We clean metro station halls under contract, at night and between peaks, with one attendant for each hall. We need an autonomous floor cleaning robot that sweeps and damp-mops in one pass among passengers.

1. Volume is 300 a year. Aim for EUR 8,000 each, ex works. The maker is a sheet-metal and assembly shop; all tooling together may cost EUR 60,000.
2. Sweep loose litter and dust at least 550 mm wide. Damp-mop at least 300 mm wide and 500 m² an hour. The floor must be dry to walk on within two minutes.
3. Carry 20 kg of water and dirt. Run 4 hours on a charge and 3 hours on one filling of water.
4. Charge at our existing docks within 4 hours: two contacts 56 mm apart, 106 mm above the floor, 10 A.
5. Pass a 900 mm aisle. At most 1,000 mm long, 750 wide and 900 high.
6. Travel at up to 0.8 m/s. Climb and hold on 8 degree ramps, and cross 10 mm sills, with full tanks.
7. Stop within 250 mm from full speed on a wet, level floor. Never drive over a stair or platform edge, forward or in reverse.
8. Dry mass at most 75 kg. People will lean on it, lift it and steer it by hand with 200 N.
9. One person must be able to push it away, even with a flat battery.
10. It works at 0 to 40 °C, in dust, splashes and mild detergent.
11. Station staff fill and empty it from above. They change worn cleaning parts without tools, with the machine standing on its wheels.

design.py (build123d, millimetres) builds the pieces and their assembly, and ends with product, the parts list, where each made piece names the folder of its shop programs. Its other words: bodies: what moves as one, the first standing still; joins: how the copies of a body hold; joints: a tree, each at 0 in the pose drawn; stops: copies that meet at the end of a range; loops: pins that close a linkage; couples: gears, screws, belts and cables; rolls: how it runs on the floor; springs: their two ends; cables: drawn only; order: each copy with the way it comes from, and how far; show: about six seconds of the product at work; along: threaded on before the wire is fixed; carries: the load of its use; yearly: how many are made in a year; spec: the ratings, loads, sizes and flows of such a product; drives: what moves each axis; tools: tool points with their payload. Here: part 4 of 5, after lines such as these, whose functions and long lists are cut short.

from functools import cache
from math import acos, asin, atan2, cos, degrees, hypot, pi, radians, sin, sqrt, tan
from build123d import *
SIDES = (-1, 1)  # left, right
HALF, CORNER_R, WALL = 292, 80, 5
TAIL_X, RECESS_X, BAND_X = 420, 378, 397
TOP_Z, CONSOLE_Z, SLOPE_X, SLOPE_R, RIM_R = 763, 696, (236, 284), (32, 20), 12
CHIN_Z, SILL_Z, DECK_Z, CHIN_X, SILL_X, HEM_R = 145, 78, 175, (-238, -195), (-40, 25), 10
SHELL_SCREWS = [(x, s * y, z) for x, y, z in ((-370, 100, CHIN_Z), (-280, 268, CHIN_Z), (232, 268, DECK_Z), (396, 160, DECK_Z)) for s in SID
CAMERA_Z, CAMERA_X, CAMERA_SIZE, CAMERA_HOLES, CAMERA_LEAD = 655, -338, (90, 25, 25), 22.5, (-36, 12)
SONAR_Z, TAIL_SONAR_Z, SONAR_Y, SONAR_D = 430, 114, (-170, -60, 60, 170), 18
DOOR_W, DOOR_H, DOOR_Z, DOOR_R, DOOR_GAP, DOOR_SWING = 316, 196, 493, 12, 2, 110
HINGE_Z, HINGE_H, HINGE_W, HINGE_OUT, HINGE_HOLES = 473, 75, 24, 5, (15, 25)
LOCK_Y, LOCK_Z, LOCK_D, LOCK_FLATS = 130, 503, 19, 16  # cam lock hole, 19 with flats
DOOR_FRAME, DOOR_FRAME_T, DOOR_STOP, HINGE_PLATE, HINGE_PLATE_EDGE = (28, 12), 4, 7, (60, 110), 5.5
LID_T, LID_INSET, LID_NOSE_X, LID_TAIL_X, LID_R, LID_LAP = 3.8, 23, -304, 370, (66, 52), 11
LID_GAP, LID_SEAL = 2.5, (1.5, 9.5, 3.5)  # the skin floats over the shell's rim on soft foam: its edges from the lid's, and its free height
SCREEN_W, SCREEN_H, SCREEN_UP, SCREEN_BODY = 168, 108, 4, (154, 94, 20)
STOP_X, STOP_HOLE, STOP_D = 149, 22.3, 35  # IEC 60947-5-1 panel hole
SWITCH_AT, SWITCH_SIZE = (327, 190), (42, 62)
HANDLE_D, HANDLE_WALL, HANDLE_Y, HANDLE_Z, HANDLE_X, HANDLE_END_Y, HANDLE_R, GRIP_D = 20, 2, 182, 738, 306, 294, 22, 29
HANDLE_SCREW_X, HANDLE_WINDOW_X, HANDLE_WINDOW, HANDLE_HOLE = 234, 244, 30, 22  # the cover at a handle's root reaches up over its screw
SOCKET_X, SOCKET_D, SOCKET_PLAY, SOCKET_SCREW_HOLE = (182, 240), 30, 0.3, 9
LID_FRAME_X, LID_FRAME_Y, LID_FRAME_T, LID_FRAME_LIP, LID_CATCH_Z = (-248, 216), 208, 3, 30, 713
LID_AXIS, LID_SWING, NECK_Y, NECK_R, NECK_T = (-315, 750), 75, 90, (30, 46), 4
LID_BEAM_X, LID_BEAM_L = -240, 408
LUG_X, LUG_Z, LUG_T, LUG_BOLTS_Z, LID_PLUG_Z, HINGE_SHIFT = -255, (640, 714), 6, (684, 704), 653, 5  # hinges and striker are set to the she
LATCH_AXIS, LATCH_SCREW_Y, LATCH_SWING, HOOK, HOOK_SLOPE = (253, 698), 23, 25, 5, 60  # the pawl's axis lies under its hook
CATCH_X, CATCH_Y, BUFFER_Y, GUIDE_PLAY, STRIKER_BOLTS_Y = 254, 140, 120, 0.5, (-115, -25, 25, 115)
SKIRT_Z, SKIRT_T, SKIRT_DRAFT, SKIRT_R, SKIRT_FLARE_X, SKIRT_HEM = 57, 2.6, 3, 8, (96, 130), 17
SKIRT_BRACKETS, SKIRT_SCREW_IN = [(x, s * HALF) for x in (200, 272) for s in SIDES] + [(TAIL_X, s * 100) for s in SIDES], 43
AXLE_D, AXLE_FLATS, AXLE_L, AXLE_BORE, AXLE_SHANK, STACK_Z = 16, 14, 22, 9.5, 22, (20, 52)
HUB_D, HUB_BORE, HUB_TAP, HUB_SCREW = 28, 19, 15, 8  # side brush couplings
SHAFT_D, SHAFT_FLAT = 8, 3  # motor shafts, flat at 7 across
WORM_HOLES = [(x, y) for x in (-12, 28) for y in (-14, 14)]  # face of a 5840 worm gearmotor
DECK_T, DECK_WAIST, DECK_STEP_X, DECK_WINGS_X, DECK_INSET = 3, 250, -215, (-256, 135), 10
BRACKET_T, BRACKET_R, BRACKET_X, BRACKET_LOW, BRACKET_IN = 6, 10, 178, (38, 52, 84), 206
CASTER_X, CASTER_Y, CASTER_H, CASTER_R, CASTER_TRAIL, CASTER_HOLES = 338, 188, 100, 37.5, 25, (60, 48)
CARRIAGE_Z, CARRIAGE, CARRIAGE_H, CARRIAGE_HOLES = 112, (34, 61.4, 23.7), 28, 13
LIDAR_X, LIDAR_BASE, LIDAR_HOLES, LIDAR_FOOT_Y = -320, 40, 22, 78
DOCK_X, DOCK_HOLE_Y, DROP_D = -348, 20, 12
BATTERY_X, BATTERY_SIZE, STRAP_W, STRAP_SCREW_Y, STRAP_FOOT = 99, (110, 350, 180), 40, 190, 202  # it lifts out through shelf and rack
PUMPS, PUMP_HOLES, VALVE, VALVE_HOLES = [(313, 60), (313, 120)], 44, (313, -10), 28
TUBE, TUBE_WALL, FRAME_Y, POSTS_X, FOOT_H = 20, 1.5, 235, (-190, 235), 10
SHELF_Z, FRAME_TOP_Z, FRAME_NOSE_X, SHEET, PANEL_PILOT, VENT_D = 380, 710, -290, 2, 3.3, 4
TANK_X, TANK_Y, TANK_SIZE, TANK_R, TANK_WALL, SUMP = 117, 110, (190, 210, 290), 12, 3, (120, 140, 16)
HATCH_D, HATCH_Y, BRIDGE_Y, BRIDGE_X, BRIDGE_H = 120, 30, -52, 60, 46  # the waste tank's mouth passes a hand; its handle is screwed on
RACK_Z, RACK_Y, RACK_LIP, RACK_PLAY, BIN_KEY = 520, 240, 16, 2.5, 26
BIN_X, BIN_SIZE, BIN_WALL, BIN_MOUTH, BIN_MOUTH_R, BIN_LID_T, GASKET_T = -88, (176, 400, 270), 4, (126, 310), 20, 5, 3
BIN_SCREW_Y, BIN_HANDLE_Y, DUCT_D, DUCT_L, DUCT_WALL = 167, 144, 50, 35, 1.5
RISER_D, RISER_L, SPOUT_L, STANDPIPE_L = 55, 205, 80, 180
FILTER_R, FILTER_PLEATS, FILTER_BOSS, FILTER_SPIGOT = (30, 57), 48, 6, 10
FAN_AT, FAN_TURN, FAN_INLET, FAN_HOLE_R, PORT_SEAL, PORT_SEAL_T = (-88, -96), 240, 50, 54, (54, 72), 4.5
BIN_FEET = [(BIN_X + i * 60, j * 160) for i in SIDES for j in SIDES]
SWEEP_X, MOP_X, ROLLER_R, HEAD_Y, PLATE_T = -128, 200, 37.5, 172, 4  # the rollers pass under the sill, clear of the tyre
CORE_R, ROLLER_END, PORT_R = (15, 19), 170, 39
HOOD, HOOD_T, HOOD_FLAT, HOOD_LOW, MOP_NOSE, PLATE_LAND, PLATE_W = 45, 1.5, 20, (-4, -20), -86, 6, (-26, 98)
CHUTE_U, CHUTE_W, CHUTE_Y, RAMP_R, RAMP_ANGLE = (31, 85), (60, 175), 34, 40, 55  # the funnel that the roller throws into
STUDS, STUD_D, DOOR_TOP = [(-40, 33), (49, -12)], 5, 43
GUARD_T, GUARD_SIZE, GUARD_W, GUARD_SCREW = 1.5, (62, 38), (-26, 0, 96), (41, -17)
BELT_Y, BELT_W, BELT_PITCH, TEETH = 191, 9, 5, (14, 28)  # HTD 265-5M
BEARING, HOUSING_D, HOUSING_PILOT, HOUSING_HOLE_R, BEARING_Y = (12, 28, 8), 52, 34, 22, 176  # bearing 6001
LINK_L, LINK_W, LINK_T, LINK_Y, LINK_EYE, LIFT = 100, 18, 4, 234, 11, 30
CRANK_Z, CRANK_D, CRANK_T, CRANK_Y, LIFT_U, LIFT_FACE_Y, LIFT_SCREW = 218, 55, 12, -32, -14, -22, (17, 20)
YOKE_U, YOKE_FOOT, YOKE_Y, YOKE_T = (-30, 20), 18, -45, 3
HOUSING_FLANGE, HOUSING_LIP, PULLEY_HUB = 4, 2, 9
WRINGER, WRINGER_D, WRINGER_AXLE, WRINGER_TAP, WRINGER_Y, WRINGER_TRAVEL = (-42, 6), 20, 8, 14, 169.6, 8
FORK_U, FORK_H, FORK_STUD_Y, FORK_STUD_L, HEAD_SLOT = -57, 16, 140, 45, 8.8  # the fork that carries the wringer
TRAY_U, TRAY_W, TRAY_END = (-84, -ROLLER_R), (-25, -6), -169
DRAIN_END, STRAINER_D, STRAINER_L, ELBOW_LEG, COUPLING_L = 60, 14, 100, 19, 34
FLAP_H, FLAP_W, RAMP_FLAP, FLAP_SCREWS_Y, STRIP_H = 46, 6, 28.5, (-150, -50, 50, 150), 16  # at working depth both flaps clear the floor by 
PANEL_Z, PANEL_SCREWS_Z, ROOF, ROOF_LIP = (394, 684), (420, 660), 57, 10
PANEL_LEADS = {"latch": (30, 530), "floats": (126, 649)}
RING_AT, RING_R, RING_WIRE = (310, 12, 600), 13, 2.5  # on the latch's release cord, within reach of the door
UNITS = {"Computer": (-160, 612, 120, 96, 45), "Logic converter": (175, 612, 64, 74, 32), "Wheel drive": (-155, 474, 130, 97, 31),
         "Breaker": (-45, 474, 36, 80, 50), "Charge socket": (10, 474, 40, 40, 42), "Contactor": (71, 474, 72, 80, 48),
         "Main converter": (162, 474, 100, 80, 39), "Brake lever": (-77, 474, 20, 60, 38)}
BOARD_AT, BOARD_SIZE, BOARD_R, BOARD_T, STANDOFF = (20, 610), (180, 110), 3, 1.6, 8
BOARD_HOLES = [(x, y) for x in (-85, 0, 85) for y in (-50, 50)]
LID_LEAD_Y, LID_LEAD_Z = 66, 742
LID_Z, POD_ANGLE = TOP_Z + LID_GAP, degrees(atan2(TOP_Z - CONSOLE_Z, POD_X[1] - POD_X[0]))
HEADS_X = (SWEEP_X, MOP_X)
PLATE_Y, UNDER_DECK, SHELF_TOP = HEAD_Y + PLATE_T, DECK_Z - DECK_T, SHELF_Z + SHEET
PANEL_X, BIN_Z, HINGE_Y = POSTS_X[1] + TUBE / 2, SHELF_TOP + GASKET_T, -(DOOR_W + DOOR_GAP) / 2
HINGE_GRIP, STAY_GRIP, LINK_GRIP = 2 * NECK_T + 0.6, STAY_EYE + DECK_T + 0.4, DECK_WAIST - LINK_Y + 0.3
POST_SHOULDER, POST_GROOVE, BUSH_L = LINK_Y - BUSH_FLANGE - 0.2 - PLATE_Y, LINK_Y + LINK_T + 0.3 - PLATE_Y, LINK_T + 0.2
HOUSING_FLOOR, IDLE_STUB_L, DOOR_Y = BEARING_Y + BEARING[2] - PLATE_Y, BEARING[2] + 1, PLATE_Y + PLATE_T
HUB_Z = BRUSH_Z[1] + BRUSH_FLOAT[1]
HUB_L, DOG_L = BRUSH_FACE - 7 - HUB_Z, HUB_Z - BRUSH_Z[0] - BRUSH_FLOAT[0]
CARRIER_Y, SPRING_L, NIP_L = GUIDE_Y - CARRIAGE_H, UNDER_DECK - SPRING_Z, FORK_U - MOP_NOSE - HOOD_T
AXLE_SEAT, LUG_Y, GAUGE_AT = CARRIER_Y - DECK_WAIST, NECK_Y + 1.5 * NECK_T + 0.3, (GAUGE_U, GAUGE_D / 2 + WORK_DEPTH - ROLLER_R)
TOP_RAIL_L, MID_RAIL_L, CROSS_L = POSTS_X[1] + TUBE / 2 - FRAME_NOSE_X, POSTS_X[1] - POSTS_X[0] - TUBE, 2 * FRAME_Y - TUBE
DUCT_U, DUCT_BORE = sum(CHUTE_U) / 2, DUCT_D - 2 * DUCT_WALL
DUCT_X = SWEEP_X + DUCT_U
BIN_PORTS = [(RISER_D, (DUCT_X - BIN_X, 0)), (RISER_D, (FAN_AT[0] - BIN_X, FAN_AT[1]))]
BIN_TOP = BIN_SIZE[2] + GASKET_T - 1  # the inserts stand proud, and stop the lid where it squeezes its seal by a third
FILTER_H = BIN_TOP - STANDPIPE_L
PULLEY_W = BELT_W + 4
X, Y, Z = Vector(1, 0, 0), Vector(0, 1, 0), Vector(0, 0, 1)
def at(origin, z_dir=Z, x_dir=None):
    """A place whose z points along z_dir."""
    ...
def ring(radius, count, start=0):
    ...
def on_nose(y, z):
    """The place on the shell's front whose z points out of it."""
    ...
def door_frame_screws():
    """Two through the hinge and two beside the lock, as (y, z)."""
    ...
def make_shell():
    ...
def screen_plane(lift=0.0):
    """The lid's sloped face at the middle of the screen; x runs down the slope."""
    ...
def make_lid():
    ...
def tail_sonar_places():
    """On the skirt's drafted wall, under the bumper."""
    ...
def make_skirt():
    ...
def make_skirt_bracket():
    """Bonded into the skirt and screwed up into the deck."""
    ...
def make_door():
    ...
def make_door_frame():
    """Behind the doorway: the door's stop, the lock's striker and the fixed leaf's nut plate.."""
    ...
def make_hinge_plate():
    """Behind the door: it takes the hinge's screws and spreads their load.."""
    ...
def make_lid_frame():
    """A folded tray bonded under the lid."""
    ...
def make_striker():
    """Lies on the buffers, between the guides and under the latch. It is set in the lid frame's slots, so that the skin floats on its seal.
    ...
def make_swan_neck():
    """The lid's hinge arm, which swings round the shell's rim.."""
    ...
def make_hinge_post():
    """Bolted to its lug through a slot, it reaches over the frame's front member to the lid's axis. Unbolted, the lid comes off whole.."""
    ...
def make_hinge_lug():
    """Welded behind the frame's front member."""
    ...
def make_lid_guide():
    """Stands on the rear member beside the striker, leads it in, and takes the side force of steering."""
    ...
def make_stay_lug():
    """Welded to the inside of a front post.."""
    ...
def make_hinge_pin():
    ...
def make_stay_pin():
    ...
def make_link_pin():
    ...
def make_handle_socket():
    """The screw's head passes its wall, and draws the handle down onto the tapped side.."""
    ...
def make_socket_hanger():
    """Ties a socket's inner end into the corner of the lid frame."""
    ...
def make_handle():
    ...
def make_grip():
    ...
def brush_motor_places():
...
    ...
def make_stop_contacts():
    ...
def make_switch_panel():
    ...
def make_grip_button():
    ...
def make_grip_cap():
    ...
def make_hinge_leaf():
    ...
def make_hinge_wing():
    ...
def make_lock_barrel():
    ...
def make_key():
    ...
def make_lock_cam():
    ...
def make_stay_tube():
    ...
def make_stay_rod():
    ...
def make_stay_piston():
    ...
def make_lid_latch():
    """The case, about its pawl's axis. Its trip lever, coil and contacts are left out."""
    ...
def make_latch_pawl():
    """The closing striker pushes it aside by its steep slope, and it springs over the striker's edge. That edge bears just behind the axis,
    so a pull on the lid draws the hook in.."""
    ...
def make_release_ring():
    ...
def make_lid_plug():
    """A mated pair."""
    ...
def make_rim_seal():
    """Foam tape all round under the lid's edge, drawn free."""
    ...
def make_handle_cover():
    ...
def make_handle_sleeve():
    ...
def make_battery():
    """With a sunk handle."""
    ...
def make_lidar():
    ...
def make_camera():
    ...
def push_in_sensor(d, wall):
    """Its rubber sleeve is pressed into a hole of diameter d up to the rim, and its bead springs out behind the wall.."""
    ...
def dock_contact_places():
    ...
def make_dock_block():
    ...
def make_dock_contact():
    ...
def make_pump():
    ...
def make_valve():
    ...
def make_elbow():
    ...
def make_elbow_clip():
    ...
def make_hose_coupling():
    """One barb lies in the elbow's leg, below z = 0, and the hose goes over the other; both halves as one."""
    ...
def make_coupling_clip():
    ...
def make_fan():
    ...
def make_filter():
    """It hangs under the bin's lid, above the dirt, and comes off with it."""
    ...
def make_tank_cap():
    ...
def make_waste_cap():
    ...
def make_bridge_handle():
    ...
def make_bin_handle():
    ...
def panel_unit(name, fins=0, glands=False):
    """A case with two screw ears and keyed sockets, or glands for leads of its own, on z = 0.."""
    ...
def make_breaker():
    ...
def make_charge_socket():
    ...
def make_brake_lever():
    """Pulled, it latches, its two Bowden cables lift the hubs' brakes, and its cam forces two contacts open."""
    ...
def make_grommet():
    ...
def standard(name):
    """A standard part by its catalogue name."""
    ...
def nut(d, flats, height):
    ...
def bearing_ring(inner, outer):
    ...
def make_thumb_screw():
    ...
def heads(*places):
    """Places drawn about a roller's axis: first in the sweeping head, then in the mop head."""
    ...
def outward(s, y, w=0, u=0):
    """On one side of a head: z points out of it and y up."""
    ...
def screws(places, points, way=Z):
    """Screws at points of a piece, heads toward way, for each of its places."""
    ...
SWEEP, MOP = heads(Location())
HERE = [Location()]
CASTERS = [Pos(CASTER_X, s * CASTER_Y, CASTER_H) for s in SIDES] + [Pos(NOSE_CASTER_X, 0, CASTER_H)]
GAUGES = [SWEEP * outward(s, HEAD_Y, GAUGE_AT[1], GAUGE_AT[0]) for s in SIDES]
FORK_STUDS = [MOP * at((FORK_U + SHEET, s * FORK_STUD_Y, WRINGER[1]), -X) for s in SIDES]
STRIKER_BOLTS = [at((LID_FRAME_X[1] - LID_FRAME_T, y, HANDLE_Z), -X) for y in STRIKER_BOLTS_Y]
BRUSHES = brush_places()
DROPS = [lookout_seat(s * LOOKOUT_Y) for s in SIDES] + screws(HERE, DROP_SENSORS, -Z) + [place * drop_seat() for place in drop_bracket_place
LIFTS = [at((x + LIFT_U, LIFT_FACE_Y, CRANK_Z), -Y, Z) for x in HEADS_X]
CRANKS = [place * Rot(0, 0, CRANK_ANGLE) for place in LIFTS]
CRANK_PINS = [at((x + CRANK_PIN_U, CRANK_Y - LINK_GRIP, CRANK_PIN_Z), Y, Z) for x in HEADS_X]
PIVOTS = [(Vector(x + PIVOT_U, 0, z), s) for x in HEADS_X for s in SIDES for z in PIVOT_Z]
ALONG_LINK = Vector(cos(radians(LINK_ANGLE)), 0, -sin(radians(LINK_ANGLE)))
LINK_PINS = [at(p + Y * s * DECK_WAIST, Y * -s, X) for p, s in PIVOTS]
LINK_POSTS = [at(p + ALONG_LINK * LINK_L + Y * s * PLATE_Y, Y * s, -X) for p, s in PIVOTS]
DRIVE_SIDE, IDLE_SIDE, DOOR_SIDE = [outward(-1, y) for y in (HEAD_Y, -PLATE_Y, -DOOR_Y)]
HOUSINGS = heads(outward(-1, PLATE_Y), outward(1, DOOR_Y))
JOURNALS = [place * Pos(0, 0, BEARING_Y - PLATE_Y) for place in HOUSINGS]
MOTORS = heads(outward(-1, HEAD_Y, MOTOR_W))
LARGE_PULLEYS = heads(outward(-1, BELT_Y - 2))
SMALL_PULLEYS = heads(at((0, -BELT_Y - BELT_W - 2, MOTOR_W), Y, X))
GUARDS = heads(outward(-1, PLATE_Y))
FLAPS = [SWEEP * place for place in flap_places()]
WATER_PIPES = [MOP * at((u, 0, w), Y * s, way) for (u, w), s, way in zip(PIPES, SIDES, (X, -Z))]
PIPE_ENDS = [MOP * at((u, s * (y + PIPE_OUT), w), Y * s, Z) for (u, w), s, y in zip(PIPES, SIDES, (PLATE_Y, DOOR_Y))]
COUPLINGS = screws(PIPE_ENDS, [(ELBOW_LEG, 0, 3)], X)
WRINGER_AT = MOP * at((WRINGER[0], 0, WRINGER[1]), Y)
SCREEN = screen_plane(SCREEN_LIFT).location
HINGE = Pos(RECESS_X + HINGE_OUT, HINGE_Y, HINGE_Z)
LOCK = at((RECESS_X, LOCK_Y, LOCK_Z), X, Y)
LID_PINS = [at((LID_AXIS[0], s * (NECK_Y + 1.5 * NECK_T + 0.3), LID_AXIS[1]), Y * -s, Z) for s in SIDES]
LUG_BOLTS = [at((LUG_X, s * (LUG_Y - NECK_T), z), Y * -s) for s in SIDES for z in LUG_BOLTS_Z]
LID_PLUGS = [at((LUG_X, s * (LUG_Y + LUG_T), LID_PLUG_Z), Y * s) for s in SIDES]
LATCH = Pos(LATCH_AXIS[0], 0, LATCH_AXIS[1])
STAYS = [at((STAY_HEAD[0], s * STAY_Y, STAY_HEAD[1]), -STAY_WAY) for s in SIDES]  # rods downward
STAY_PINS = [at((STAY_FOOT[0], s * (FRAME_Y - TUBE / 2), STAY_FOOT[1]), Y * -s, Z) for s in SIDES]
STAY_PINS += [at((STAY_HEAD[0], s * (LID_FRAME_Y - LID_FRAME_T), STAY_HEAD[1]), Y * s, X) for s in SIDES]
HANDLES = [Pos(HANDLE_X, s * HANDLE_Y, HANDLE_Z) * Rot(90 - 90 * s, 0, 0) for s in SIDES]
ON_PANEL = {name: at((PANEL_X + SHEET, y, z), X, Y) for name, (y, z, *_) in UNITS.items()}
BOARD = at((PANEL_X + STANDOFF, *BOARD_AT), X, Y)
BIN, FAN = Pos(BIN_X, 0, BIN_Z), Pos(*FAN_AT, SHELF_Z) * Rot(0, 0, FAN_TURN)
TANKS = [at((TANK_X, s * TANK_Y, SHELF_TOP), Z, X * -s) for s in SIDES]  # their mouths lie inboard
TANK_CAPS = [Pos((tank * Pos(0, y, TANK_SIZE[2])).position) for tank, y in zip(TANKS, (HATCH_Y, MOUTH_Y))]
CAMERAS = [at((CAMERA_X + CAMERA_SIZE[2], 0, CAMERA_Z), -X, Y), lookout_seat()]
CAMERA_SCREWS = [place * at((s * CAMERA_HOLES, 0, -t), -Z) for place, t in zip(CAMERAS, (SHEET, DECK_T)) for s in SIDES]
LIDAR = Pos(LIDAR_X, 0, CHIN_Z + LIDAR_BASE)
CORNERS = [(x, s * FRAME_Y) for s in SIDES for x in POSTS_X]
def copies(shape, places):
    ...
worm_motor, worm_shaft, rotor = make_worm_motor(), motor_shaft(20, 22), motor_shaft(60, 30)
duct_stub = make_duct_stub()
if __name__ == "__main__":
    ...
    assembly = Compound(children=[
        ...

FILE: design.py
        *copies(worm_motor, brush_motor_places()),  # Brush motor
        *copies(worm_shaft, brush_motor_places()),  # Brush shaft
        *copies(standard("ISO7380 M4x10"), screws(brush_motor_places() + LIFTS, [(x, y, DECK_T) for x, y in WORM_HOLES])),  # Gearmotor screw
        *copies(make_brush_hub(), screws(BRUSHES, [(0, 0, HUB_Z)])),  # Brush hub
        *copies(standard("ISO4026 M5x10"), screws(BRUSHES, [(SHAFT_FLAT + 10, 0, HUB_Z + HUB_L - HUB_SCREW)], X)),  # Hub set screw
        *copies(make_side_brush(), BRUSHES),  # Side brush
        *copies(make_brush_washer(), screws(BRUSHES, [(0, 0, HUB_Z - DOG_L)], -Z)),  # Brush washer
        *copies(standard("ISO4762 M6x12"), screws(BRUSHES, [(0, 0, HUB_Z - DOG_L - 1.5)], -Z)),  # Brush screw
        SWEEP * make_sweep_hood(),  # Sweep hood-1
        SWEEP * make_sweep_ramp(),  # Sweep ramp-1
        SWEEP * make_chute_roof(),  # Chute roof-1
        SWEEP * DRIVE_SIDE * make_sweep_plate(),  # Sweep plate-1
        SWEEP * IDLE_SIDE * make_sweep_idle_plate(),  # Sweep idle plate-1
        SWEEP * DOOR_SIDE * make_sweep_door(),  # Sweep door-1
        SWEEP * Pos(DUCT_U, 0, CHUTE_W[1] + HOOD_T) * duct_stub,  # Duct stub-1
        *copies(make_flap(), FLAPS),  # Flap
        *copies(make_flap_strip(), screws(FLAPS, [(0, 0, SHEET)])),  # Flap strip
        *copies(standard("ISO7380 M4x10"), screws(FLAPS, [(y, 0, 2 * SHEET) for y in FLAP_SCREWS_Y])),  # Flap screw
        *copies(standard("ISO4032 M4"), screws(FLAPS, [(y, 0, -HOOD_T) for y in FLAP_SCREWS_Y], -Z)),  # Flap nut
        *copies(make_gauge_stud(), GAUGES),  # Gauge stud
        *copies(make_gauge_wheel(), GAUGES),  # Gauge wheel
        *copies(standard("ISO7089 M6"), screws(GAUGES, [(0, 0, PLATE_T)])),  # Gauge washer
        *copies(standard("ISO4032 M6"), screws(GAUGES, [(0, 0, PLATE_T + 1.6)])),  # Gauge nut
        SWEEP * outward(-1, 0) * make_sweep_roller(),  # Sweep roller-1
        MOTORS[0] * make_sweep_motor(),  # Sweep motor-1
        MOTORS[0] * rotor,  # Sweep rotor-1
        MOP * make_mop_hood(),  # Mop hood-1
        MOP * DRIVE_SIDE * make_mop_plate(),  # Mop plate-1
        MOP * IDLE_SIDE * make_mop_idle_plate(),  # Mop idle plate-1
        MOP * DOOR_SIDE * make_mop_door(),  # Mop door-1
        *copies(standard("STUD M5x16"), heads(*[outward(1, HEAD_Y, w, u) for u, w in STUDS])),  # Door stud
        *copies(standard("DIN466 M5"), heads(*[outward(1, DOOR_Y, w, u) for u, w in STUDS])),  # Door nut
        MOP * make_drain_tray(),  # Drain tray-1
        MOP * outward(-1, -TRAY_END) * make_tray_end(),  # Tray end-1
        WATER_PIPES[0] * make_spray_pipe(),  # Spray pipe-1
        WATER_PIPES[1] * make_drain_pipe(),  # Drain pipe-1
        *copies(standard("ISO4026 M6x6"), [pipe * at((0, 0, z), -Z) for pipe, z in zip(WATER_PIPES, (-PLATE_Y, DRAIN_END))]),  # Pipe plug
        WATER_PIPES[1] * Pos(0, 0, DRAIN_END + STRAINER_L - 4) * make_strainer(),  # Strainer-1
        *copies(make_elbow(), PIPE_ENDS),  # Elbow
        *copies(make_elbow_clip(), PIPE_ENDS),  # Elbow clip
        *copies(make_hose_coupling(), COUPLINGS),  # Hose coupling
        *copies(make_coupling_clip(), COUPLINGS),  # Coupling clip
        WRINGER_AT * make_wringer(),  # Wringer-1
        WRINGER_AT * make_wringer_axle(),  # Wringer axle-1
        *copies(standard("ISO4762 M5x12"), [MOP * outward(s, WRINGER_Y + SHEET, WRINGER[1], WRINGER[0]) for s in SIDES]),  # Wringer screw
        MOP * make_wringer_fork(),  # Wringer fork-1
        *copies(standard(f"STUD M5x{FORK_STUD_L}"), FORK_STUDS),  # Fork stud
        *copies(make_wringer_spring(), screws(FORK_STUDS, [(0, 0, SHEET)])),  # Wringer spring
        *copies(standard("DIN466 M5"), screws(FORK_STUDS, [(0, 0, SHEET + NIP_L + HOOD_T)])),  # Fork nut
        MOP * outward(-1, 0) * roller_core(CORE_R[1]),  # Mop core-1
        MOP * outward(-1, 0) * make_sponge(),  # Sponge-1
        MOTORS[1] * make_mop_motor(),  # Mop motor-1
        MOTORS[1] * rotor,  # Mop rotor-1
        *copies(standard("ISO4762 M4x10"), screws(MOTORS, [(x, y, PLATE_T) for x, y in motor_holes()])),  # Motor screw
        *copies(make_bearing_housing(), HOUSINGS),  # Bearing housing
        *copies(standard("ISO4762 M4x8"), screws(HOUSINGS, [(x, y, HOUSING_FLANGE) for x, y in housing_holes()])),  # Housing screw
        *copies(bearing_ring(17.2, BEARING[1]), JOURNALS),  # Outer ring
        *copies(bearing_ring(BEARING[0], 17.1), JOURNALS),  # Inner ring
        *copies(make_drive_stub(), JOURNALS[::2]),  # Drive stub
        *copies(make_idle_stub(), JOURNALS[1::2]),  # Idle stub
        *copies(pulley(TEETH[1], BEARING[0], 24), LARGE_PULLEYS),  # Large pulley
        *copies(pulley(TEETH[0], SHAFT_D, 16), SMALL_PULLEYS),  # Small pulley
        *copies(standard("ISO4026 M4x5"), screws(LARGE_PULLEYS, [(BEARING[0] / 2 + 4, 0, PULLEY_W + PULLEY_HUB / 2)], X)),  # Pulley set screw
        *copies(standard("ISO4026 M4x5"), screws(SMALL_PULLEYS, [(SHAFT_FLAT + 5, 0, PULLEY_W + PULLEY_HUB / 2)], X)),  # Pulley set screw
        *copies(make_belt(), heads(outward(-1, BELT_Y))),  # Belt
        *copies(make_belt_guard(), GUARDS),  # Belt guard
        *copies(standard("ISO4762 M4x6"), screws(GUARDS, [(u, w, GUARD_T) for u, w in guard_holes()])),  # Guard screw
        *copies(make_lift_yoke(), heads(outward(-1, -YOKE_Y))),  # Lift yoke
        *copies(make_link_post(), LINK_POSTS),  # Link post
        *copies(make_link(), [at(p + ALONG_LINK * LINK_L / 2 + Y * s * (LINK_Y + LINK_T / 2), Y, ALONG_LINK) for p, s in PIVOTS]),  # Link
        *copies(make_link_bush(), [at(p + Y * s * (LINK_Y + LINK_T), Y * s) for p, s in PIVOTS]
                + [at(p + ALONG_LINK * LINK_L + Y * s * LINK_Y, Y * -s) for p, s in PIVOTS]),  # Link bush
        *copies(make_link_pin(), LINK_PINS + CRANK_PINS),  # Link pin
        *copies(standard("DIN6799 6"), screws(LINK_PINS, [(0, 0, LINK_GRIP + 0.05)]) + screws(LINK_POSTS, [(0, 0, POST_GROOVE + 0.05)])),  # Link clip
        *copies(standard("DIN6799 6"), screws(CRANK_PINS, [(0, 0, LINK_GRIP + 0.05)])),  # Link clip
        *copies(make_lift_bracket(), [Pos(x + LIFT_U, 0, 0) for x in HEADS_X]),  # Lift bracket

        *copies(standard("ISO4762 M6x10"), [Pos(x + LIFT_U + s * LIFT_SCREW[0], LIFT_SCREW[1], DECK_Z + DECK_T) for x in HEADS_X for s in SIDES]),  # Lift screw
        *copies(worm_motor, LIFTS),  # Lift motor
        *copies(worm_shaft, [place * Rot(0, 0, 90) for place in CRANKS]),  # Lift shaft
        *copies(make_lift_crank(), screws(CRANKS, [(0, 0, LIFT_FACE_Y - CRANK_Y)])),  # Lift crank
        *copies(standard("ISO4026 M5x12"), screws(CRANKS, [(0, SHAFT_FLAT + 12, LIFT_FACE_Y - CRANK_Y + CRANK_T / 2)], Y)),  # Crank set screw
        *copies(make_pump(), [Pos(x, y, DECK_Z) for x, y in PUMPS]),  # Pump
        Pos(*VALVE, DECK_Z) * make_valve(),  # Valve-1
        *copies(standard("ISO4762 M4x8"), [Pos(place.position + Z * (DECK_T + 3)) for place in deck_nuts(4)[:6]]),  # Pump screw
        Pos(LIDAR_X, 0, CHIN_Z) * make_lidar_bracket(),  # Lidar bracket-1
        LIDAR * make_lidar(),  # Lidar-1
        *copies(standard("ISO4762 M3x6"), screws([LIDAR], [(i * LIDAR_HOLES, j * LIDAR_HOLES, -SHEET) for i in SIDES for j in SIDES], -Z)),  # Lidar screw
        *copies(standard("ISO4762 M4x8"), [Pos(LIDAR_X, s * LIDAR_FOOT_Y, CHIN_Z + SHEET) for s in SIDES]),  # Lidar foot screw
        Pos(DOCK_X, 0, CHIN_Z - DECK_T) * make_dock_block(),  # Dock block-1
        *copies(make_dock_contact(), [Pos(DOCK_X, 0, CHIN_Z - DECK_T) * place for place in dock_contact_places()]),  # Dock contact
        *copies(standard("ISO4762 M4x10"), [Pos(DOCK_X, s * DOCK_HOLE_Y, CHIN_Z) for s in SIDES]),  # Dock screw
        *copies(push_in_sensor(DROP_D, DECK_T), DROPS),  # Drop sensor
        make_nose_bumper(),  # Nose bumper-1
        Pos(BATTERY_X, 0, DECK_Z) * make_battery_tray(),  # Battery tray-1
        Pos(BATTERY_X, 0, DECK_Z + SHEET) * make_battery(),  # Battery-1
        *copies(make_battery_pad(), [Pos(BATTERY_X, s * (BATTERY_SIZE[1] / 2 - 26), DECK_Z + SHEET + BATTERY_SIZE[2] - 1) for s in SIDES]),  # Battery pad
        Pos(BATTERY_X, 0, DECK_Z + SHEET) * make_battery_strap(),  # Battery strap-1
        *copies(standard("ISO4762 M6x12"), [Pos(BATTERY_X, s * STRAP_SCREW_Y, DECK_Z + 2 * SHEET) for s in SIDES]),  # Strap screw
        *copies(make_post(), [Pos(x, y, DECK_Z + FOOT_H) for x, y in CORNERS]),  # Post
        *copies(make_post_foot(), [Pos(POSTS_X[0], s * FRAME_Y, DECK_Z) for s in SIDES]),  # Post foot
        *copies(make_rear_foot(), [at((POSTS_X[1], s * FRAME_Y, DECK_Z + FOOT_H / 2), Z * s, X) for s in SIDES]),  # Rear foot
        *copies(standard("ISO4762 M8x12"), screws(HERE, [(x, y, UNDER_DECK) for x, y in CORNERS], -Z)),  # Frame bolt
        *copies(make_top_rail(), [at((FRAME_NOSE_X, s * FRAME_Y, FRAME_TOP_Z - TUBE / 2), X) for s in SIDES]),  # Top rail
        *copies(make_mid_rail(), [at((POSTS_X[0] + TUBE / 2, s * FRAME_Y, SHELF_Z - TUBE / 2), X) for s in SIDES]),  # Mid rail
        *copies(make_cross_member(), [at((x, -CROSS_L / 2, z - TUBE / 2), Y, X)
                                      for x, z in ((FRAME_NOSE_X + TUBE / 2, FRAME_TOP_Z), (POSTS_X[1], FRAME_TOP_Z), (TUBE, SHELF_Z))]),  # Cross member
        Pos(0, 0, SHELF_Z) * make_shelf(),  # Shelf-1
        Pos(0, 0, RACK_Z) * make_rack(),  # Rack-1
        Pos(DUCT_X, 0, SHELF_Z - DUCT_L) * duct_stub,  # Duct stub-2
        *copies(make_hinge_post(), [at((LID_AXIS[0], s * (NECK_Y + NECK_T + 0.3) + NECK_T / 2, LID_AXIS[1]), -Y, X) for s in SIDES]),  # Hinge post
        *copies(make_hinge_lug(), [at((LUG_X, s * (LUG_Y + LUG_T / 2) + LUG_T / 2, 0), -Y, X) for s in SIDES]),  # Hinge lug
        *copies(standard("ISO7089 M6"), LUG_BOLTS),  # Lug washer
        *copies(standard("ISO4762 M6x12"), screws(LUG_BOLTS, [(0, 0, 1.6)])),  # Lug bolt
        *copies(make_lid_plug(), LID_PLUGS),  # Lid plug
        *copies(make_stay_lug(), [at(pin.position, Y * -s, Z * -s) for pin, s in zip(STAY_PINS, SIDES)]),  # Stay lug
        *copies(make_lid_guide(), [at((POSTS_X[1], s * (CATCH_Y + GUIDE_PLAY), FRAME_TOP_Z), X * s, Y * s) for s in SIDES]),  # Lid guide
        make_camera_bracket(),  # Camera bracket-1
        make_lookout_bracket(),  # Lookout bracket-1
        *copies(make_camera(), CAMERAS),  # Camera
        *copies(standard("ISO4762 M3x6"), CAMERA_SCREWS),  # Camera screw
        *copies(standard("FOOT 12x3"), [at((POSTS_X[1], s * BUFFER_Y, FRAME_TOP_Z), -Z) for s in SIDES]),  # Lid buffer
        LATCH * make_lid_latch(),  # Lid latch-1
        at(RING_AT, X) * make_release_ring(),  # Release ring-1
        LATCH * make_latch_pawl(),  # Latch pawl-1
        *copies(standard("TAPPING 4.2x13"), [at((PANEL_X + SHEET, s * LATCH_SCREW_Y, FRAME_TOP_Z - TUBE / 2), X) for s in SIDES]),  # Latch screw
        FAN * make_fan(),  # Fan-1
        *copies(standard("ISO7380 M4x8"), screws([FAN], [(x, y, SHEET) for x, y in ring(FAN_HOLE_R, 3)])),  # Fan screw
        *copies(make_port_seal(), [Pos(BIN_X + x, y, SHELF_TOP) for d, (x, y) in BIN_PORTS]),  # Port seal
        *copies(standard("FOOT 20x3"), [at((x, y, SHELF_TOP), -Z) for x, y in BIN_FEET]),  # Bin foot
        BIN * make_bin(),  # Bin-1
        at((DUCT_X, 0, BIN_Z), Z, Y) * make_riser(),  # Riser-1
        at((DUCT_X, SPOUT_L, BIN_Z + RISER_L), -Y, -Z) * make_spout(),  # Spout-1
        Pos(*FAN_AT, BIN_Z) * make_standpipe(),  # Standpipe-1
        Pos(*FAN_AT, BIN_Z + STANDPIPE_L) * make_filter(),  # Filter-1
        *copies(standard("INSERT M4x6"), screws([BIN], [(0, s * BIN_SCREW_Y, BIN_TOP) for s in SIDES])),  # Bin insert
        BIN * Pos(0, 0, BIN_SIZE[2]) * make_bin_seal(),  # Bin seal-1
        BIN * Pos(0, 0, BIN_TOP) * make_bin_lid(),  # Bin lid-1
        *copies(make_thumb_screw(), screws([BIN], [(0, s * BIN_SCREW_Y, BIN_TOP + BIN_LID_T) for s in SIDES])),  # Thumb screw
        Pos(*FAN_AT, BIN_Z + BIN_TOP + BIN_LID_T) * make_thumb_screw(),  # Thumb screw-3
        BIN * at((0, 0, BIN_TOP + BIN_LID_T), Z, Y) * make_bin_handle(),  # Bin handle-1
        *copies(standard("ISO4762 M5x12"), screws([BIN], [(0, s * BIN_HANDLE_Y, BIN_TOP) for s in SIDES], -Z)),  # Bin screw
        TANKS[0] * make_waste_tank(),  # Waste tank-1
        *copies(standard("INSERT M5x5"), screws(TANKS[:1], bridge_feet())),  # Tank insert
        TANKS[0] * Pos(0, BRIDGE_Y, TANK_SIZE[2]) * make_bridge_handle(),  # Tank handle-1
        *copies(standard("ISO4762 M5x12"), screws(TANKS[:1], [(x, y, z + 7) for x, y, z in bridge_feet()])),  # Tank screw
        TANKS[1] * make_clean_tank(),  # Clean tank-1
        TANK_CAPS[0] * make_waste_cap(),  # Waste cap-1
        TANK_CAPS[1] * make_tank_cap(),  # Tank cap-1
        Pos(PANEL_X, 0, 0) * make_panel(),  # Panel-1
        *copies(make_grommet(), [at((PANEL_X + SHEET, y, z), X) for y, z in PANEL_LEADS.values()]),  # Grommet
        *copies(standard("TAPPING 4.2x13"), [at((PANEL_X + SHEET, s * FRAME_Y, z), X) for s in SIDES for z in PANEL_SCREWS_Z]),  # Panel screw
        ON_PANEL["Computer"] * panel_unit("Computer", 12),  # Computer-1
        ON_PANEL["Logic converter"] * panel_unit("Logic converter", 6),  # Logic converter-1
        ON_PANEL["Wheel drive"] * panel_unit("Wheel drive"),  # Wheel drive-1
        ON_PANEL["Breaker"] * make_breaker(),  # Breaker-1
        ON_PANEL["Charge socket"] * make_charge_socket(),  # Charge socket-1
        ON_PANEL["Contactor"] * panel_unit("Contactor"),  # Contactor-1
        ON_PANEL["Main converter"] * panel_unit("Main converter", 10),  # Main converter-1
        ON_PANEL["Brake lever"] * make_brake_lever(),  # Brake lever-1
        *copies(standard("ISO4762 M4x6"), [at((PANEL_X + 2 * SHEET, y, z), X) for name in UNITS for y, z in unit_screws(name)]),  # Unit screw
        *copies(standard("CLINCH M4"), [at((PANEL_X, y, z), -X) for name in UNITS for y, z in unit_screws(name)]),  # Panel nut
        *copies(standard("STANDOFF M3x8"), screws([BOARD], [(x, y, -STANDOFF) for x, y in BOARD_HOLES])),  # Standoff
        BOARD * make_power_board(),  # Power board-1
        *copies(standard("ISO4762 M3x6"), screws([BOARD], [(x, y, BOARD_T) for x, y in BOARD_HOLES])),  # Board screw
        make_shell(),  # Shell-1
        *copies(standard("INSERT M5x5"), [Pos(x, y, z + WALL) for x, y, z in SHELL_SCREWS]),  # Shell insert
        *copies(standard("ISO7380 M5x8"), [at((x, y, z - DECK_T), -Z) for x, y, z in SHELL_SCREWS]),  # Shell screw
        make_light_strip(),  # Light strip-1
        make_rim_seal(),  # Rim seal-1
        *copies(push_in_sensor(SONAR_D, WALL), [on_nose(y, SONAR_Z).location for y in SONAR_Y]),  # Sonar
        at((RECESS_X - WALL - DOOR_FRAME_T, 0, DOOR_Z), X, Y) * make_door_frame(),  # Door frame-1
        *copies(standard("ISO7380 M4x10"), [at((RECESS_X, y, z), X) for y, z in door_frame_screws()[2:]]),  # Striker screw
        at((RECESS_X - WALL, 0, DOOR_Z), X, Y) * make_door(),  # Door-1
        HINGE * make_hinge_leaf(),  # Hinge leaf-1
        HINGE * make_hinge_wing(),  # Hinge wing-1
        *copies(standard("ISO10642 M4x12"),
                screws([HINGE], [(2.9 - HINGE_OUT, s * HINGE_HOLES[0], k * HINGE_HOLES[1]) for s in SIDES for k in SIDES], X)),  # Hinge screw
        at((RECESS_X - WALL - DOOR_FRAME_T, HINGE_Y + HINGE_HOLES[0], HINGE_Z), X, Y) * make_hinge_plate(),  # Hinge plate-1
        LOCK * make_lock_barrel(),  # Lock barrel-1
        LOCK * Pos(0, 0, -WALL - 4) * nut(LOCK_D, 22, 4),  # Lock nut-1
        LOCK * make_key(),  # Key-1
        LOCK * make_lock_cam(),  # Lock cam-1
        make_skirt(),  # Skirt-1
        *copies(make_skirt_bracket(), skirt_bracket_places()),  # Skirt bracket
        *copies(standard("ISO7380 M5x8"), screws(skirt_bracket_places(), [(-SKIRT_SCREW_IN, 0, -DECK_T)], -Z)),  # Skirt screw
        *copies(push_in_sensor(SONAR_D, SKIRT_T), [place.location for place in tail_sonar_places()]),  # Tail sonar
        make_left_bumper(),  # Left bumper-1
        make_right_bumper(),  # Right bumper-1
        make_tail_bumper(),  # Tail bumper-1
        make_lid_frame(),  # Lid frame-1
        make_striker(),  # Striker-1
        *copies(standard("CLINCH M6"), screws(STRIKER_BOLTS, [(0, 0, -2 * LID_FRAME_T)], -Z)),  # Striker nut
        *copies(standard("ISO7089 M6"), STRIKER_BOLTS),  # Striker washer
        *copies(standard("ISO4762 M6x12"), screws(STRIKER_BOLTS, [(0, 0, 1.6)])),  # Striker bolt
        *copies(make_swan_neck(), [at((LID_AXIS[0], s * NECK_Y + NECK_T / 2, LID_AXIS[1]), -Y, X) for s in SIDES]),  # Swan neck
        at((LID_BEAM_X + TUBE / 2, -LID_BEAM_L / 2, LID_Z - LID_FRAME_T - TUBE / 2), Y, -Z) * make_lid_beam(),  # Lid beam-1
        *copies(make_grommet(), [at((LID_FRAME_X[1], s * LID_LEAD_Y, LID_LEAD_Z), X) for s in SIDES]),  # Grommet
        *copies(make_hinge_pin(), LID_PINS),  # Hinge pin
        *copies(make_stay_tube(), STAYS),  # Stay tube
        *copies(make_stay_rod(), STAYS),  # Stay rod
        *copies(make_stay_piston(), STAYS),  # Stay piston
        *copies(make_stay_pin(), STAY_PINS),  # Stay pin
        *copies(standard("DIN6799 5"), screws(LID_PINS, [(0, 0, HINGE_GRIP + 0.05)]) + screws(STAY_PINS, [(0, 0, STAY_GRIP + 0.05)])),  # Lid clip
        *copies(make_handle_socket(), [at((SOCKET_X[0], s * HANDLE_Y, HANDLE_Z), X, Y) for s in SIDES]),  # Handle socket
        *copies(make_socket_hanger(), [at((SOCKET_X[0] + 4, s * HANDLE_Y, HANDLE_Z), X * s, Y * s) for s in SIDES]),  # Socket hanger
        make_lid(),  # Lid-1
        screen_plane().location * make_screen_seal(),  # Screen seal-1
        SCREEN * make_screen(),  # Screen-1
        SCREEN * make_screen_glass(),  # Screen glass-1
        SCREEN * make_screen_clamp(),  # Screen clamp-1
        *copies(standard("ISO4762 M4x8"), screws([SCREEN], [(0, s * 37.5, -SCREEN_BODY[2] - SHEET) for s in SIDES], -Z)),  # Screen screw
        Pos(STOP_X, 0, LID_Z + LID_T) * make_stop_button(),  # Stop button-1
        Pos(STOP_X, 0, LID_Z + LID_T) * make_stop_collar(),  # Stop collar-1
        Pos(STOP_X, 0, LID_Z) * make_stop_contacts(),  # Stop contacts-1
        Pos(*SWITCH_AT, CONSOLE_Z + LID_GAP + LID_T) * make_switch_panel(),  # Power switch-1
        *copies(make_handle(), HANDLES),  # Handle
        *copies(make_grip(), HANDLES),  # Grip
        *copies(standard("ISO4762 M5x25"), [Pos(HANDLE_SCREW_X, s * HANDLE_Y, HANDLE_Z + HANDLE_D / 2) for s in SIDES]),  # Handle screw
        *copies(make_handle_sleeve(), [Pos(0, s * HANDLE_Y, 0) for s in SIDES]),  # Handle sleeve
        *copies(make_handle_cover(), [Pos(0, s * HANDLE_Y, 0) for s in SIDES]),  # Handle cover
        at((HANDLE_X, -HANDLE_END_Y, HANDLE_Z), -Y) * make_grip_button(),  # Grip button-1
        at((HANDLE_X, HANDLE_END_Y, HANDLE_Z), Y) * make_grip_cap(),  # Grip cap-1
    ])


# The product's lists

def n(piece, *numbers):
    """Names of copies: the first one, those numbered, or those in a range."""
    return [f"{piece}-{k}" for number in numbers or (1,) for k in (number if isinstance(number, range) else [number])]


def first(piece, count):
    return n(piece, range(1, count + 1))


def share(piece, count, k):
    """The k-th set of count copies."""
    return n(piece, range(count * (k - 1) + 1, count * k + 1))


def put(names, way=None, travel=40, **words):
    step = {"put": [names] if isinstance(names, str) else names, **words}
    return {**step, "from": way, "travel": travel} if way is not None else step


def group(name, *steps):
    return {"group": name, "steps": list(steps)}


def bought(name, finish, grams, **words):
    return {"bought": name, "finish": finish, "grams": grams, **words}


def hinge(name, on, moves, place, axis, **words):
    return {"name": name, "type": "hinge", "on": on, "moves": moves, "at": Vector(place), "axis": axis, **words}


def drive(joint, by, rated, peak, rpm, **words):
    return {"joint": joint, "by": by, "rated": rated, "peak": peak, "speed": 6 * rpm, **words}


GREY, FRAME_PAINT, STEEL, BLACK = "#4b4e5b plastic", "dark grey paint", "stainless steel", "black plastic"
MADE = {
    ("HDPE", "white plastic"): ["Shell", "Clean tank"],
    ("HDPE", "grey plastic"): ["Waste tank", "Bin", "Riser", "Spout", "Standpipe"],
    ("ABS", GREY): ["Lid", "Skirt"],
    ("ABS", "white plastic"): ["Door"],
    ("acrylic", "clear"): ["Bin lid"],
    ("foam", "black foam"): ["Bin seal", "Port seal", "Screen seal", "Battery pad"],
    ("rubber EPDM", "black rubber"): ["Flap"],
    ("acetal (POM)", "white plastic"): ["Link bush", "Spring mandrel"],
    ("mild steel S235", FRAME_PAINT): ["Deck", "Bumper rail", "Wheel bracket", "Caster beam", "Nose bracket", "Post", "Post foot", "Rear foot", "Top rail",
                                       "Mid rail", "Cross member", "Shelf", "Rack", "Hinge lug", "Stay lug", "Lid guide", "Camera bracket",
                                       "Lookout bracket", "Lid frame", "Lid beam", "Swan neck", "Handle socket", "Socket hanger", "Deck rib"],
    ("mild steel S235", "zinc steel"): ["Link", "Lift bracket", "Door frame", "Hinge plate", "Skirt bracket", "Screen clamp", "Hinge post", "Brush mount",
                                        "Drop bracket", "Left carrier", "Right carrier", "Striker"],
    ("free-cutting steel 11SMnPb30", "zinc steel"): ["Lift crank"],
    ("aluminium 5052-H32", "aluminium"): ["Panel", "Lidar bracket", "Battery tray", "Battery strap"],
    ("stainless steel 304", STEEL): ["Sweep hood", "Sweep ramp", "Chute roof", "Sweep plate", "Sweep idle plate", "Sweep door", "Mop hood", "Mop plate",
                                     "Mop idle plate", "Mop door", "Drain tray", "Tray end", "Spray pipe", "Drain pipe", "Duct stub", "Flap strip",
                                     "Belt guard", "Lift yoke", "Link post", "Wheel spring", "Wringer fork", "Wringer spring"],
    ("stainless steel 304", "#4b4e5b paint"): ["Handle"],
    ("stainless steel 303", STEEL): ["Link pin", "Hinge pin", "Stay pin", "Drive stub", "Idle stub"],
    ("aluminium 6061-T6", "aluminium"): ["Bearing housing", "Brush hub", "Axle tie"],
    ("FR4", "green plastic"): ["Power board"],
}
STANDARD = {  # metric screws go in with medium thread locker; the knurled nuts stay dry
    "ISO4762 M3x6": ["Lidar screw", "Camera screw", "Board screw"], "ISO4762 M4x6": ["Guard screw", "Unit screw"],
    "ISO4762 M4x8": ["Housing screw", "Screen screw", "Pump screw", "Lidar foot screw"],
    "ISO4762 M4x10": ["Motor screw", "Dock screw", "Mount screw", "Carriage screw"],
    "ISO4762 M5x12": ["Wringer screw", "Bin screw", "Tank screw"], "ISO4762 M5x25": ["Handle screw"], "ISO4762 M6x10": ["Bracket bolt", "Lift screw"],
    "ISO4762 M6x12": ["Beam bolt", "Caster screw", "Strap screw", "Brush screw", "Lug bolt", "Striker bolt"], "ISO4762 M8x12": ["Frame bolt"],
    "ISO7380 M4x8": ["Fan screw"], "ISO7380 M4x10": ["Gearmotor screw", "Flap screw", "Striker screw"], "ISO7380 M4x12": ["Cover screw"],
    "ISO7380 M5x8": ["Shell screw", "Skirt screw"], "ISO7380 M5x12": ["Guide screw"], "ISO7380 M6x16": ["Tie screw"], "ISO7380 M6x20": ["Mandrel screw"],
    "ISO10642 M4x12": ["Hinge screw"], "TAPPING 4.2x13": ["Panel screw", "Latch screw"], "STUD M5x16": ["Door stud"], f"STUD M5x{FORK_STUD_L}": ["Fork stud"],
    "DIN466 M5": ["Door nut"], "ISO7089 M6": ["Lug washer", "Striker washer", "Gauge washer"], "ISO4032 M6": ["Gauge nut"],
    "ISO4026 M4x5": ["Pulley set screw"], "ISO4026 M5x10": ["Hub set screw"], "ISO4026 M5x12": ["Crank set screw"], "ISO4026 M6x6": ["Pipe plug"],
    "CLINCH M4": ["Foot nut", "Panel nut"], "CLINCH M5": ["Skirt nut"], "CLINCH M6": ["Deck nut", "Beam nut", "Striker nut"],
    "ISO4032 M4": ["Flap nut"], "ISO4032 M16x1.5": ["Axle nut"], "DIN6799 5": ["Lid clip"], "DIN6799 6": ["Link clip"],
    "INSERT M4x6": ["Bin insert"], "INSERT M5x5": ["Shell insert", "Tank insert"], "STANDOFF M3x8": ["Standoff"],
    "FOOT 12x3": ["Lid buffer"], "FOOT 20x3": ["Bin foot"],
}
HUB = "hub motor 190 mm 36 V 250 W, IP65, with 4096 count encoder and spring-applied brake with cable release"
CASTER = "swivel caster 75 mm, polyurethane, 60 kg"
GUIDE = "profile rail guide HGH15CA with double wipers, on a 100 mm rail tapped from below"
GAUGE = "guide roller 40 x 14, polyurethane, with sealed bearing and M6 stud"
BRUSH_MOTOR = "worm geared motor 5840 24 V 25 W 120 rpm, with shaft seal"
LIFT_MOTOR = "worm geared motor 5840 24 V 15 W 10 rpm, self-locking, with two limit switches"
SWEEP_MOTOR = "brushless motor 57 mm 24 V 100 W 1800 rpm, with built-in driver, enable input and tacho output"
MOP_MOTOR = "brushless planetary geared motor 24 V 40 W 150 rpm, sealed, with built-in driver, enable input and tacho output"
MOP_ROLLER, DOOR_HINGE, CAM_LOCK = "PVA sponge roller 75 x 340 on a PP core", "stainless butt hinge 75 mm with 110 degree stop", "cam lock 19 mm with key"
GAS_STAY = "damped gas spring 6/15, stroke 150, 90 N"
WRINGER_ROLLER = "stainless idler roller 20 x 339 with sealed bearings, axle tapped M5"
LID_LATCH = "electric rotary latch 12 V 6 W, 2 kN, with two positively opened contacts and a release cord"
DISPLAY = "7 inch touch display 1024 x 600, 12 V 4 W"
DOCK = "dock contact block, 2 poles 48 V 10 A, with blocking diode"
STOP, ROLLER_BEARING = "emergency stop button 22 mm, 2 NC contacts 48 V 3 A", "sealed ball bearing 6001-2RS, 12 x 28 x 8"
male = lambda d, pitch, start, end: [{"male": True, "d": d, "pitch": pitch, "from": [0, 0, start], "to": [0, 0, end]}]
set_screw_hole = lambda hub, bore: tapped(4, [(hub / 2, 0, PULLEY_W + PULLEY_HUB / 2)], -X, (hub - bore) / 2)
BOUGHT = {
    "Hub stator": bought(HUB, "steel", 1960, threads=male(AXLE_D, 1.5, AXLE_SEAT - BRACKET_T + 1, AXLE_SEAT - AXLE_L)),
    "Hub bearing": bought(HUB, "steel", 40),
    "Hub drum": bought(HUB, "aluminium", 760, threads=tapped(4, [(x, y, 58) for x, y in cover_screws()], -Z, 10)),
    "Hub magnets": bought(HUB, "blackened steel", 490),
    "Hub cover": bought(HUB, "aluminium", 290),
    "Tyre": bought(HUB, "black rubber", 310),
    "Caster plate": bought(CASTER, "zinc steel", 200),
    "Caster fork": bought(CASTER, "zinc steel", 200),
    "Caster wheel": bought(CASTER, "grey plastic", 130),
    "Guide rail": bought(GUIDE, "steel", 145, threads=tapped(5, guide_screws(), Z, 8)),
    "Guide carriage": bought(GUIDE, "steel", 180, threads=tapped(4, [(x, y, CARRIAGE_H) for x, y in carriage_screws()], -Z, 5)),
    "Gauge stud": bought(GAUGE, STEEL, 14, material="stainless steel 304", threads=male(6, 1, 1, 13)),
    "Gauge wheel": bought(GAUGE, "grey plastic", 30),
    "Brush motor": bought(BRUSH_MOTOR, "zinc steel", 365, threads=tapped(4, WORM_HOLES, -Z, 9)),
    "Brush shaft": bought(BRUSH_MOTOR, "steel", 15),
    "Lift motor": bought(LIFT_MOTOR, "zinc steel", 365, threads=tapped(4, WORM_HOLES, -Z, 9)),
    "Lift shaft": bought(LIFT_MOTOR, "steel", 15),
    "Sweep motor": bought(SWEEP_MOTOR, "black paint", 815, threads=tapped(4, motor_holes(), -Z, 8)),
    "Sweep rotor": bought(SWEEP_MOTOR, "steel", 35),
    "Mop motor": bought(MOP_MOTOR, "black paint", 695, threads=tapped(4, motor_holes(), -Z, 8)),
    "Mop rotor": bought(MOP_MOTOR, "steel", 35),
    "Side brush": bought("side brush 240 mm, nylon bristles", "#151517 plastic", 220, material="PA6"),

    "Sweep roller": bought("spiral roller brush 75 x 340, nylon bristles", BLACK, 330, material="PA6"),
    "Mop core": bought(MOP_ROLLER, "grey plastic", 165, material="PP"),
    "Sponge": bought(MOP_ROLLER, "#5b8fc9 foam", 150, material="foam"),
    "Wringer": bought(WRINGER_ROLLER, STEEL, 190),
    "Wringer axle": bought(WRINGER_ROLLER, STEEL, 130, threads=[one for end, s in zip(wringer_ends(), SIDES) for one in tapped(5, [end], Z * -s, WRINGER_TAP)]),
    "Strainer": bought("push-on suction strainer 14 x 100 for 10 mm tube, 0.5 mm mesh", "white plastic", 6, material="TPE"),
    "Brush washer": bought("mudguard washer 6.4 x 25 x 1.5", STEEL, 5, material="stainless steel 304"),
    "Outer ring": bought(ROLLER_BEARING, "steel", 15),
    "Inner ring": bought(ROLLER_BEARING, "steel", 6),
    "Large pulley": bought("timing pulley HTD 5M, 28 teeth, bore 12", "aluminium", 55, threads=set_screw_hole(24, BEARING[0])),
    "Small pulley": bought("timing pulley HTD 5M, 14 teeth, bore 8", "aluminium", 15, threads=set_screw_hole(16, SHAFT_D)),
    "Belt": bought("timing belt HTD 265-5M-9", "black rubber", 9, material="rubber"),
    "Elbow": bought("rubber elbow for 10 mm tube", "black rubber", 6, material="rubber EPDM"),
    "Elbow clip": bought("spring band hose clip 17 mm", STEEL, 2, material="stainless steel 304"),
    "Hose coupling": bought("quick coupling with two 7 mm barbs", "white plastic", 8, material="acetal (POM)"),
    "Coupling clip": bought("spring band hose clip 13 mm", STEEL, 1, material="stainless steel 304"),
    "Pump": bought("diaphragm pump 24 V 10 W, 1.5 l/min", BLACK, 260),
    "Valve": bought("solenoid valve 24 V 5 W with strainer", "white plastic", 110),
    "Fan": bought("brushless bypass suction blower 24 V 150 W, 2.3 kPa, with built-in driver, enable input and tacho output", BLACK, 1100,
                  threads=tapped(4, ring(FAN_HOLE_R, 3), -Z, 8)),
    "Filter": bought("pleated polyester filter cartridge 114 x 100 with soft end caps and an M4 insert", "white plastic", 190, material="TPU",
                     threads=tapped(4, [(0, 0, FILTER_H)], -Z, FILTER_BOSS + 1)),
    "Fork nut": bought("self-locking knurled nut M5 with nylon insert", STEEL, 11, threads=tapped(5, [(0, 0)], Z, 11.5)),
    "Thumb screw": bought("knurled thumb screw DIN 464 M4x10", STEEL, 8, threads=male(4, 0.7, 0, -10)),
    "Tank cap": bought("tank plug 60 mm with dip tube, vent, float switch, socket and valved quick coupling", "blue plastic", 130, material="TPE"),
    "Waste cap": bought("tank plug 120 mm with free inlet, vent, float switch, socket and valved quick coupling", "grey plastic", 200, material="TPE"),
    "Tank handle": bought("bridge handle, 120 between centres, for M5 screws", BLACK, 60, material="PA6-GF30"),
    "Bin handle": bought("bow handle 12 mm, 288 between centres, tapped M5", "aluminium", 110,
                         threads=tapped(5, [(s * BIN_HANDLE_Y, 0) for s in SIDES], Z, 12)),
    "Grommet": bought("cable grommet 9 x 14 x 3", "black rubber", 1, material="rubber"),
    "Hose grommet": bought("cable grommet 13 x 18 x 3", "black rubber", 1, material="rubber"),
    "Battery": bought("LiFePO4 battery 38.4 V 30 Ah with protection board, thermistor, enable input and CAN charge gauge", "#23407a plastic", 10000),
    "Computer": bought("fanless navigation computer 12 V 25 W with IMU, CAN and radio", "aluminium", 650),
    "Logic converter": bought("DC/DC converter 38 V to 12 V 72 W, fused", "aluminium", 260),
    "Main converter": bought("DC/DC converter 38 V to 24 V 480 W", "aluminium", 520),
    "Wheel drive": bought("two-channel hub motor servo drive 24 to 48 V, 2 x 15 A, 30 A peak, CAN, quick-stop input, two brake outputs",
                          "black paint", 430),
    "Breaker": bought("DC circuit breaker, main switch, 2 poles 60 V 40 A", "white plastic", 220),
    "Contactor": bought("safety controller with contactor 48 V 50 A: two channels, 8k2 edge and sensor inputs, speed watch, watchdog, reset, 0.5 s delay, "
                        "5 A fused outlet", "yellow plastic", 450),
    "Brake lever": bought("latching brake release lever with two Bowden cables and two positively opened contacts 24 V", "red plastic", 200),
    "Charge socket": bought("charging socket 48 V 10 A, fused", BLACK, 60),
    "Dock block": bought(DOCK, BLACK, 150, threads=tapped(4, [(0, s * DOCK_HOLE_Y) for s in SIDES], -Z, 10)),
    "Dock contact": bought(DOCK, "copper", 12),
    "Lidar": bought("2D lidar 25 m with two protective field outputs, 12 V 4 W", BLACK, 250,
                    threads=tapped(3, [(i * LIDAR_HOLES, j * LIDAR_HOLES) for i in SIDES for j in SIDES], Z, 6)),
    "Camera": bought("stereo depth camera, USB 5 V 2 W", BLACK, 75, threads=tapped(3, [(s * CAMERA_HOLES, 0) for s in SIDES], Z, 6)),
    "Sonar": bought("ultrasonic sensor in an 18 mm push-in sleeve, 12 V, RS485", "black rubber", 9, material="silicone"),
    "Tail sonar": bought("ultrasonic proximity switch in an 18 mm push-in sleeve, 12 V, 0.3 m, opens on an echo", "black rubber", 9, material="silicone"),
    "Drop sensor": bought("time-of-flight drop sensor 1.5 m in a 12 mm push-in sleeve, 12 V, output closed only while it sees the floor", "black rubber", 4,
                          material="silicone"),
    "Nose bumper": bought("safety contact edge 24 mm, EPDM, 830 long", "black rubber", 330, material="rubber EPDM"),
    "Left bumper": bought("safety contact edge 24 mm, EPDM, 185 long, lead left", "#1d2029 rubber", 50, material="rubber EPDM"),
    "Right bumper": bought("safety contact edge 24 mm, EPDM, 185 long, lead right", "#1d2029 rubber", 50, material="rubber EPDM"),
    "Tail bumper": bought("safety contact edge 24 mm, EPDM, 410 long", "#1d2029 rubber", 110, material="rubber EPDM"),
    "Light strip": bought("red LED light strip 24 V 4 W in a silicone diffuser with push-in studs", "#ff5a7a plastic", 40, material="silicone"),
    "Hinge leaf": bought(DOOR_HINGE, STEEL, 58),
    "Hinge wing": bought(DOOR_HINGE, STEEL, 46),
    "Lock barrel": bought(CAM_LOCK, "chrome", 20, threads=male(LOCK_D, 1, -2, -16)),
    "Lock nut": bought(CAM_LOCK, "zinc steel", 4, threads=tapped(LOCK_D, [(0, 0)], Z, 4, 1)),
    "Key": bought(CAM_LOCK, BLACK, 16),
    "Lock cam": bought(CAM_LOCK, "zinc steel", 12),
    "Stay tube": bought(GAS_STAY, "black paint", 90),
    "Stay rod": bought(GAS_STAY, "chrome", 60),
    "Stay piston": bought(GAS_STAY, "black rubber", 0.5, material="rubber NBR"),
    "Lid latch": bought(LID_LATCH, "zinc steel", 110),
    "Latch pawl": bought(LID_LATCH, "zinc steel", 12),
    "Release ring": bought("pull ring 26 x 2.5 for a release cord", STEEL, 3, material="stainless steel 304"),
    "Lid plug": bought("plug and socket, 12 poles, IP67, in a 14 mm push-in sleeve", "black rubber", 20, material="TPE"),
    "Handle sleeve": bought("grommet 20 x 22 x 4", "#4b4e5b rubber", 1, material="rubber EPDM"),
    "Handle cover": bought("blanking plug 30 x 30, notched for a 22 mm grommet", "#454855 rubber", 3, material="rubber EPDM"),
    "Rim seal": bought("self-adhesive soft sealing foam tape 8 x 3.5, 4 kPa, 2.3 m", "black foam", 10, material="foam"),
    "Screen": bought(DISPLAY, "aluminium", 330, threads=tapped(4, [(0, s * 37.5, -SCREEN_BODY[2]) for s in SIDES], Z, 8)),
    "Screen glass": bought(DISPLAY, "#1b1f1e plastic", 60),
    "Stop button": bought(STOP, "#a3261c plastic", 12),
    "Stop collar": bought(STOP, GREY, 13, threads=male(22, 1, -2, -20)),
    "Stop contacts": bought(STOP, BLACK, 35, threads=tapped(22, [(0, 0)], -Z, 18, 1)),
    "Power switch": bought("snap-in panel with rocker switch 12 V 3 A, reset button and service port", BLACK, 35),
    "Grip": bought("foam grip for 20 mm tube", "#2b2426 foam", 15, material="foam"),
    "Grip button": bought("push button 16 mm, 12 V, red", "#8f1f2e plastic", 10),
    "Grip cap": bought("tube end cap 20 mm", "#2b2426 plastic", 6, material="TPE"),
}
PIECES = {name: {"folder": name.lower().replace(" ", "_"), "material": material, "finish": finish}
          for (material, finish), names in MADE.items() for name in names}
PIECES |= {name: {"bought": size} for size, names in STANDARD.items() for name in names} | BOUGHT
for name in ("Pipe plug", "Wringer screw", "Flap screw", "Flap nut", "Housing screw", "Motor screw", "Brush screw", "Cover screw", "Hinge screw",
             "Striker screw", "Guard screw", "Pulley set screw", "Link clip", "Thumb screw", "Door stud", "Door nut", "Bin screw",
             "Fork stud", "Fork nut", "Gauge nut", "Gauge washer", "Tank screw"):
    PIECES[name] |= {"material": "stainless steel 304", "finish": STEEL}  # A2 where it gets wet

BODIES, JOINTS, STOPS, SPRINGS, LOOPS, COUPLES, DRIVES, JOINS, ORDER = {"chassis": n("Deck")}, [], [], [], [], [], [], [], []


def join(how, one, others):
    JOINS.extend([one, other, how] for other in others)


# Running gear and side brushes
ORDER += [group("caster beam", put("Caster beam-1"), put(first("Beam nut", 8), Z, 80)),
          group("nose bracket", put("Nose bracket-1"), put(share("Beam nut", 4, 3), Z, 50)),
          put("Deck-1"), put("Bumper rail-1", -Z), put(first("Deck rib", 2), Z, 60), put(first("Deck nut", 4) + first("Skirt nut", 6), Z),
          put(n("Deck nut", range(5, 11)) + first("Foot nut", 16), -Z), put(first("Grommet", 6) + first("Hose grommet", 2), Z),
          put("@nose bracket", -Z, 60), put(share("Beam bolt", 4, 2), -Z), put(n("Drop sensor", 3, 4), -Z)]
join("weld", "Deck-1", ["Bumper rail-1", *first("Deck rib", 2)])  # the ribs from outside, so that no bead lies under a post's foot
join("press", "Deck-1", n("Drop sensor", 3, 4) + first("Grommet", 6) + first("Hose grommet", 2))
join("press", "Deck-1", first("Deck nut", 10) + first("Skirt nut", 6) + first("Foot nut", 16))
join("press", "Caster beam-1", first("Beam nut", 8))
join("press", "Nose bracket-1", share("Beam nut", 4, 3))
caster = lambda k: [put([f"Caster plate-{k}", f"Caster fork-{k}", f"Caster wheel-{k}"], -Z, 100), put(share("Caster screw", 4, k), -Z, 15)]
ORDER += caster(3)
for k, (side, place) in enumerate(zip(("left", "right", "nose"), CASTERS), 1):
    BODIES |= {f"{side} fork": n("Caster fork", k), f"{side} caster": n("Caster wheel", k)}
    JOINTS += [hinge(f"{side} swivel", "chassis", f"{side} fork", place.position, Z),
               hinge(f"{side} caster", f"{side} fork", f"{side} caster", place.position + Vector(CASTER_TRAIL, 0, CASTER_R - CASTER_H), -Y)]
# Three casters carry the chassis, and the springs press each drive tyre down with 260 N, whatever the load and the floor's twist.
WHEELS_ON = []
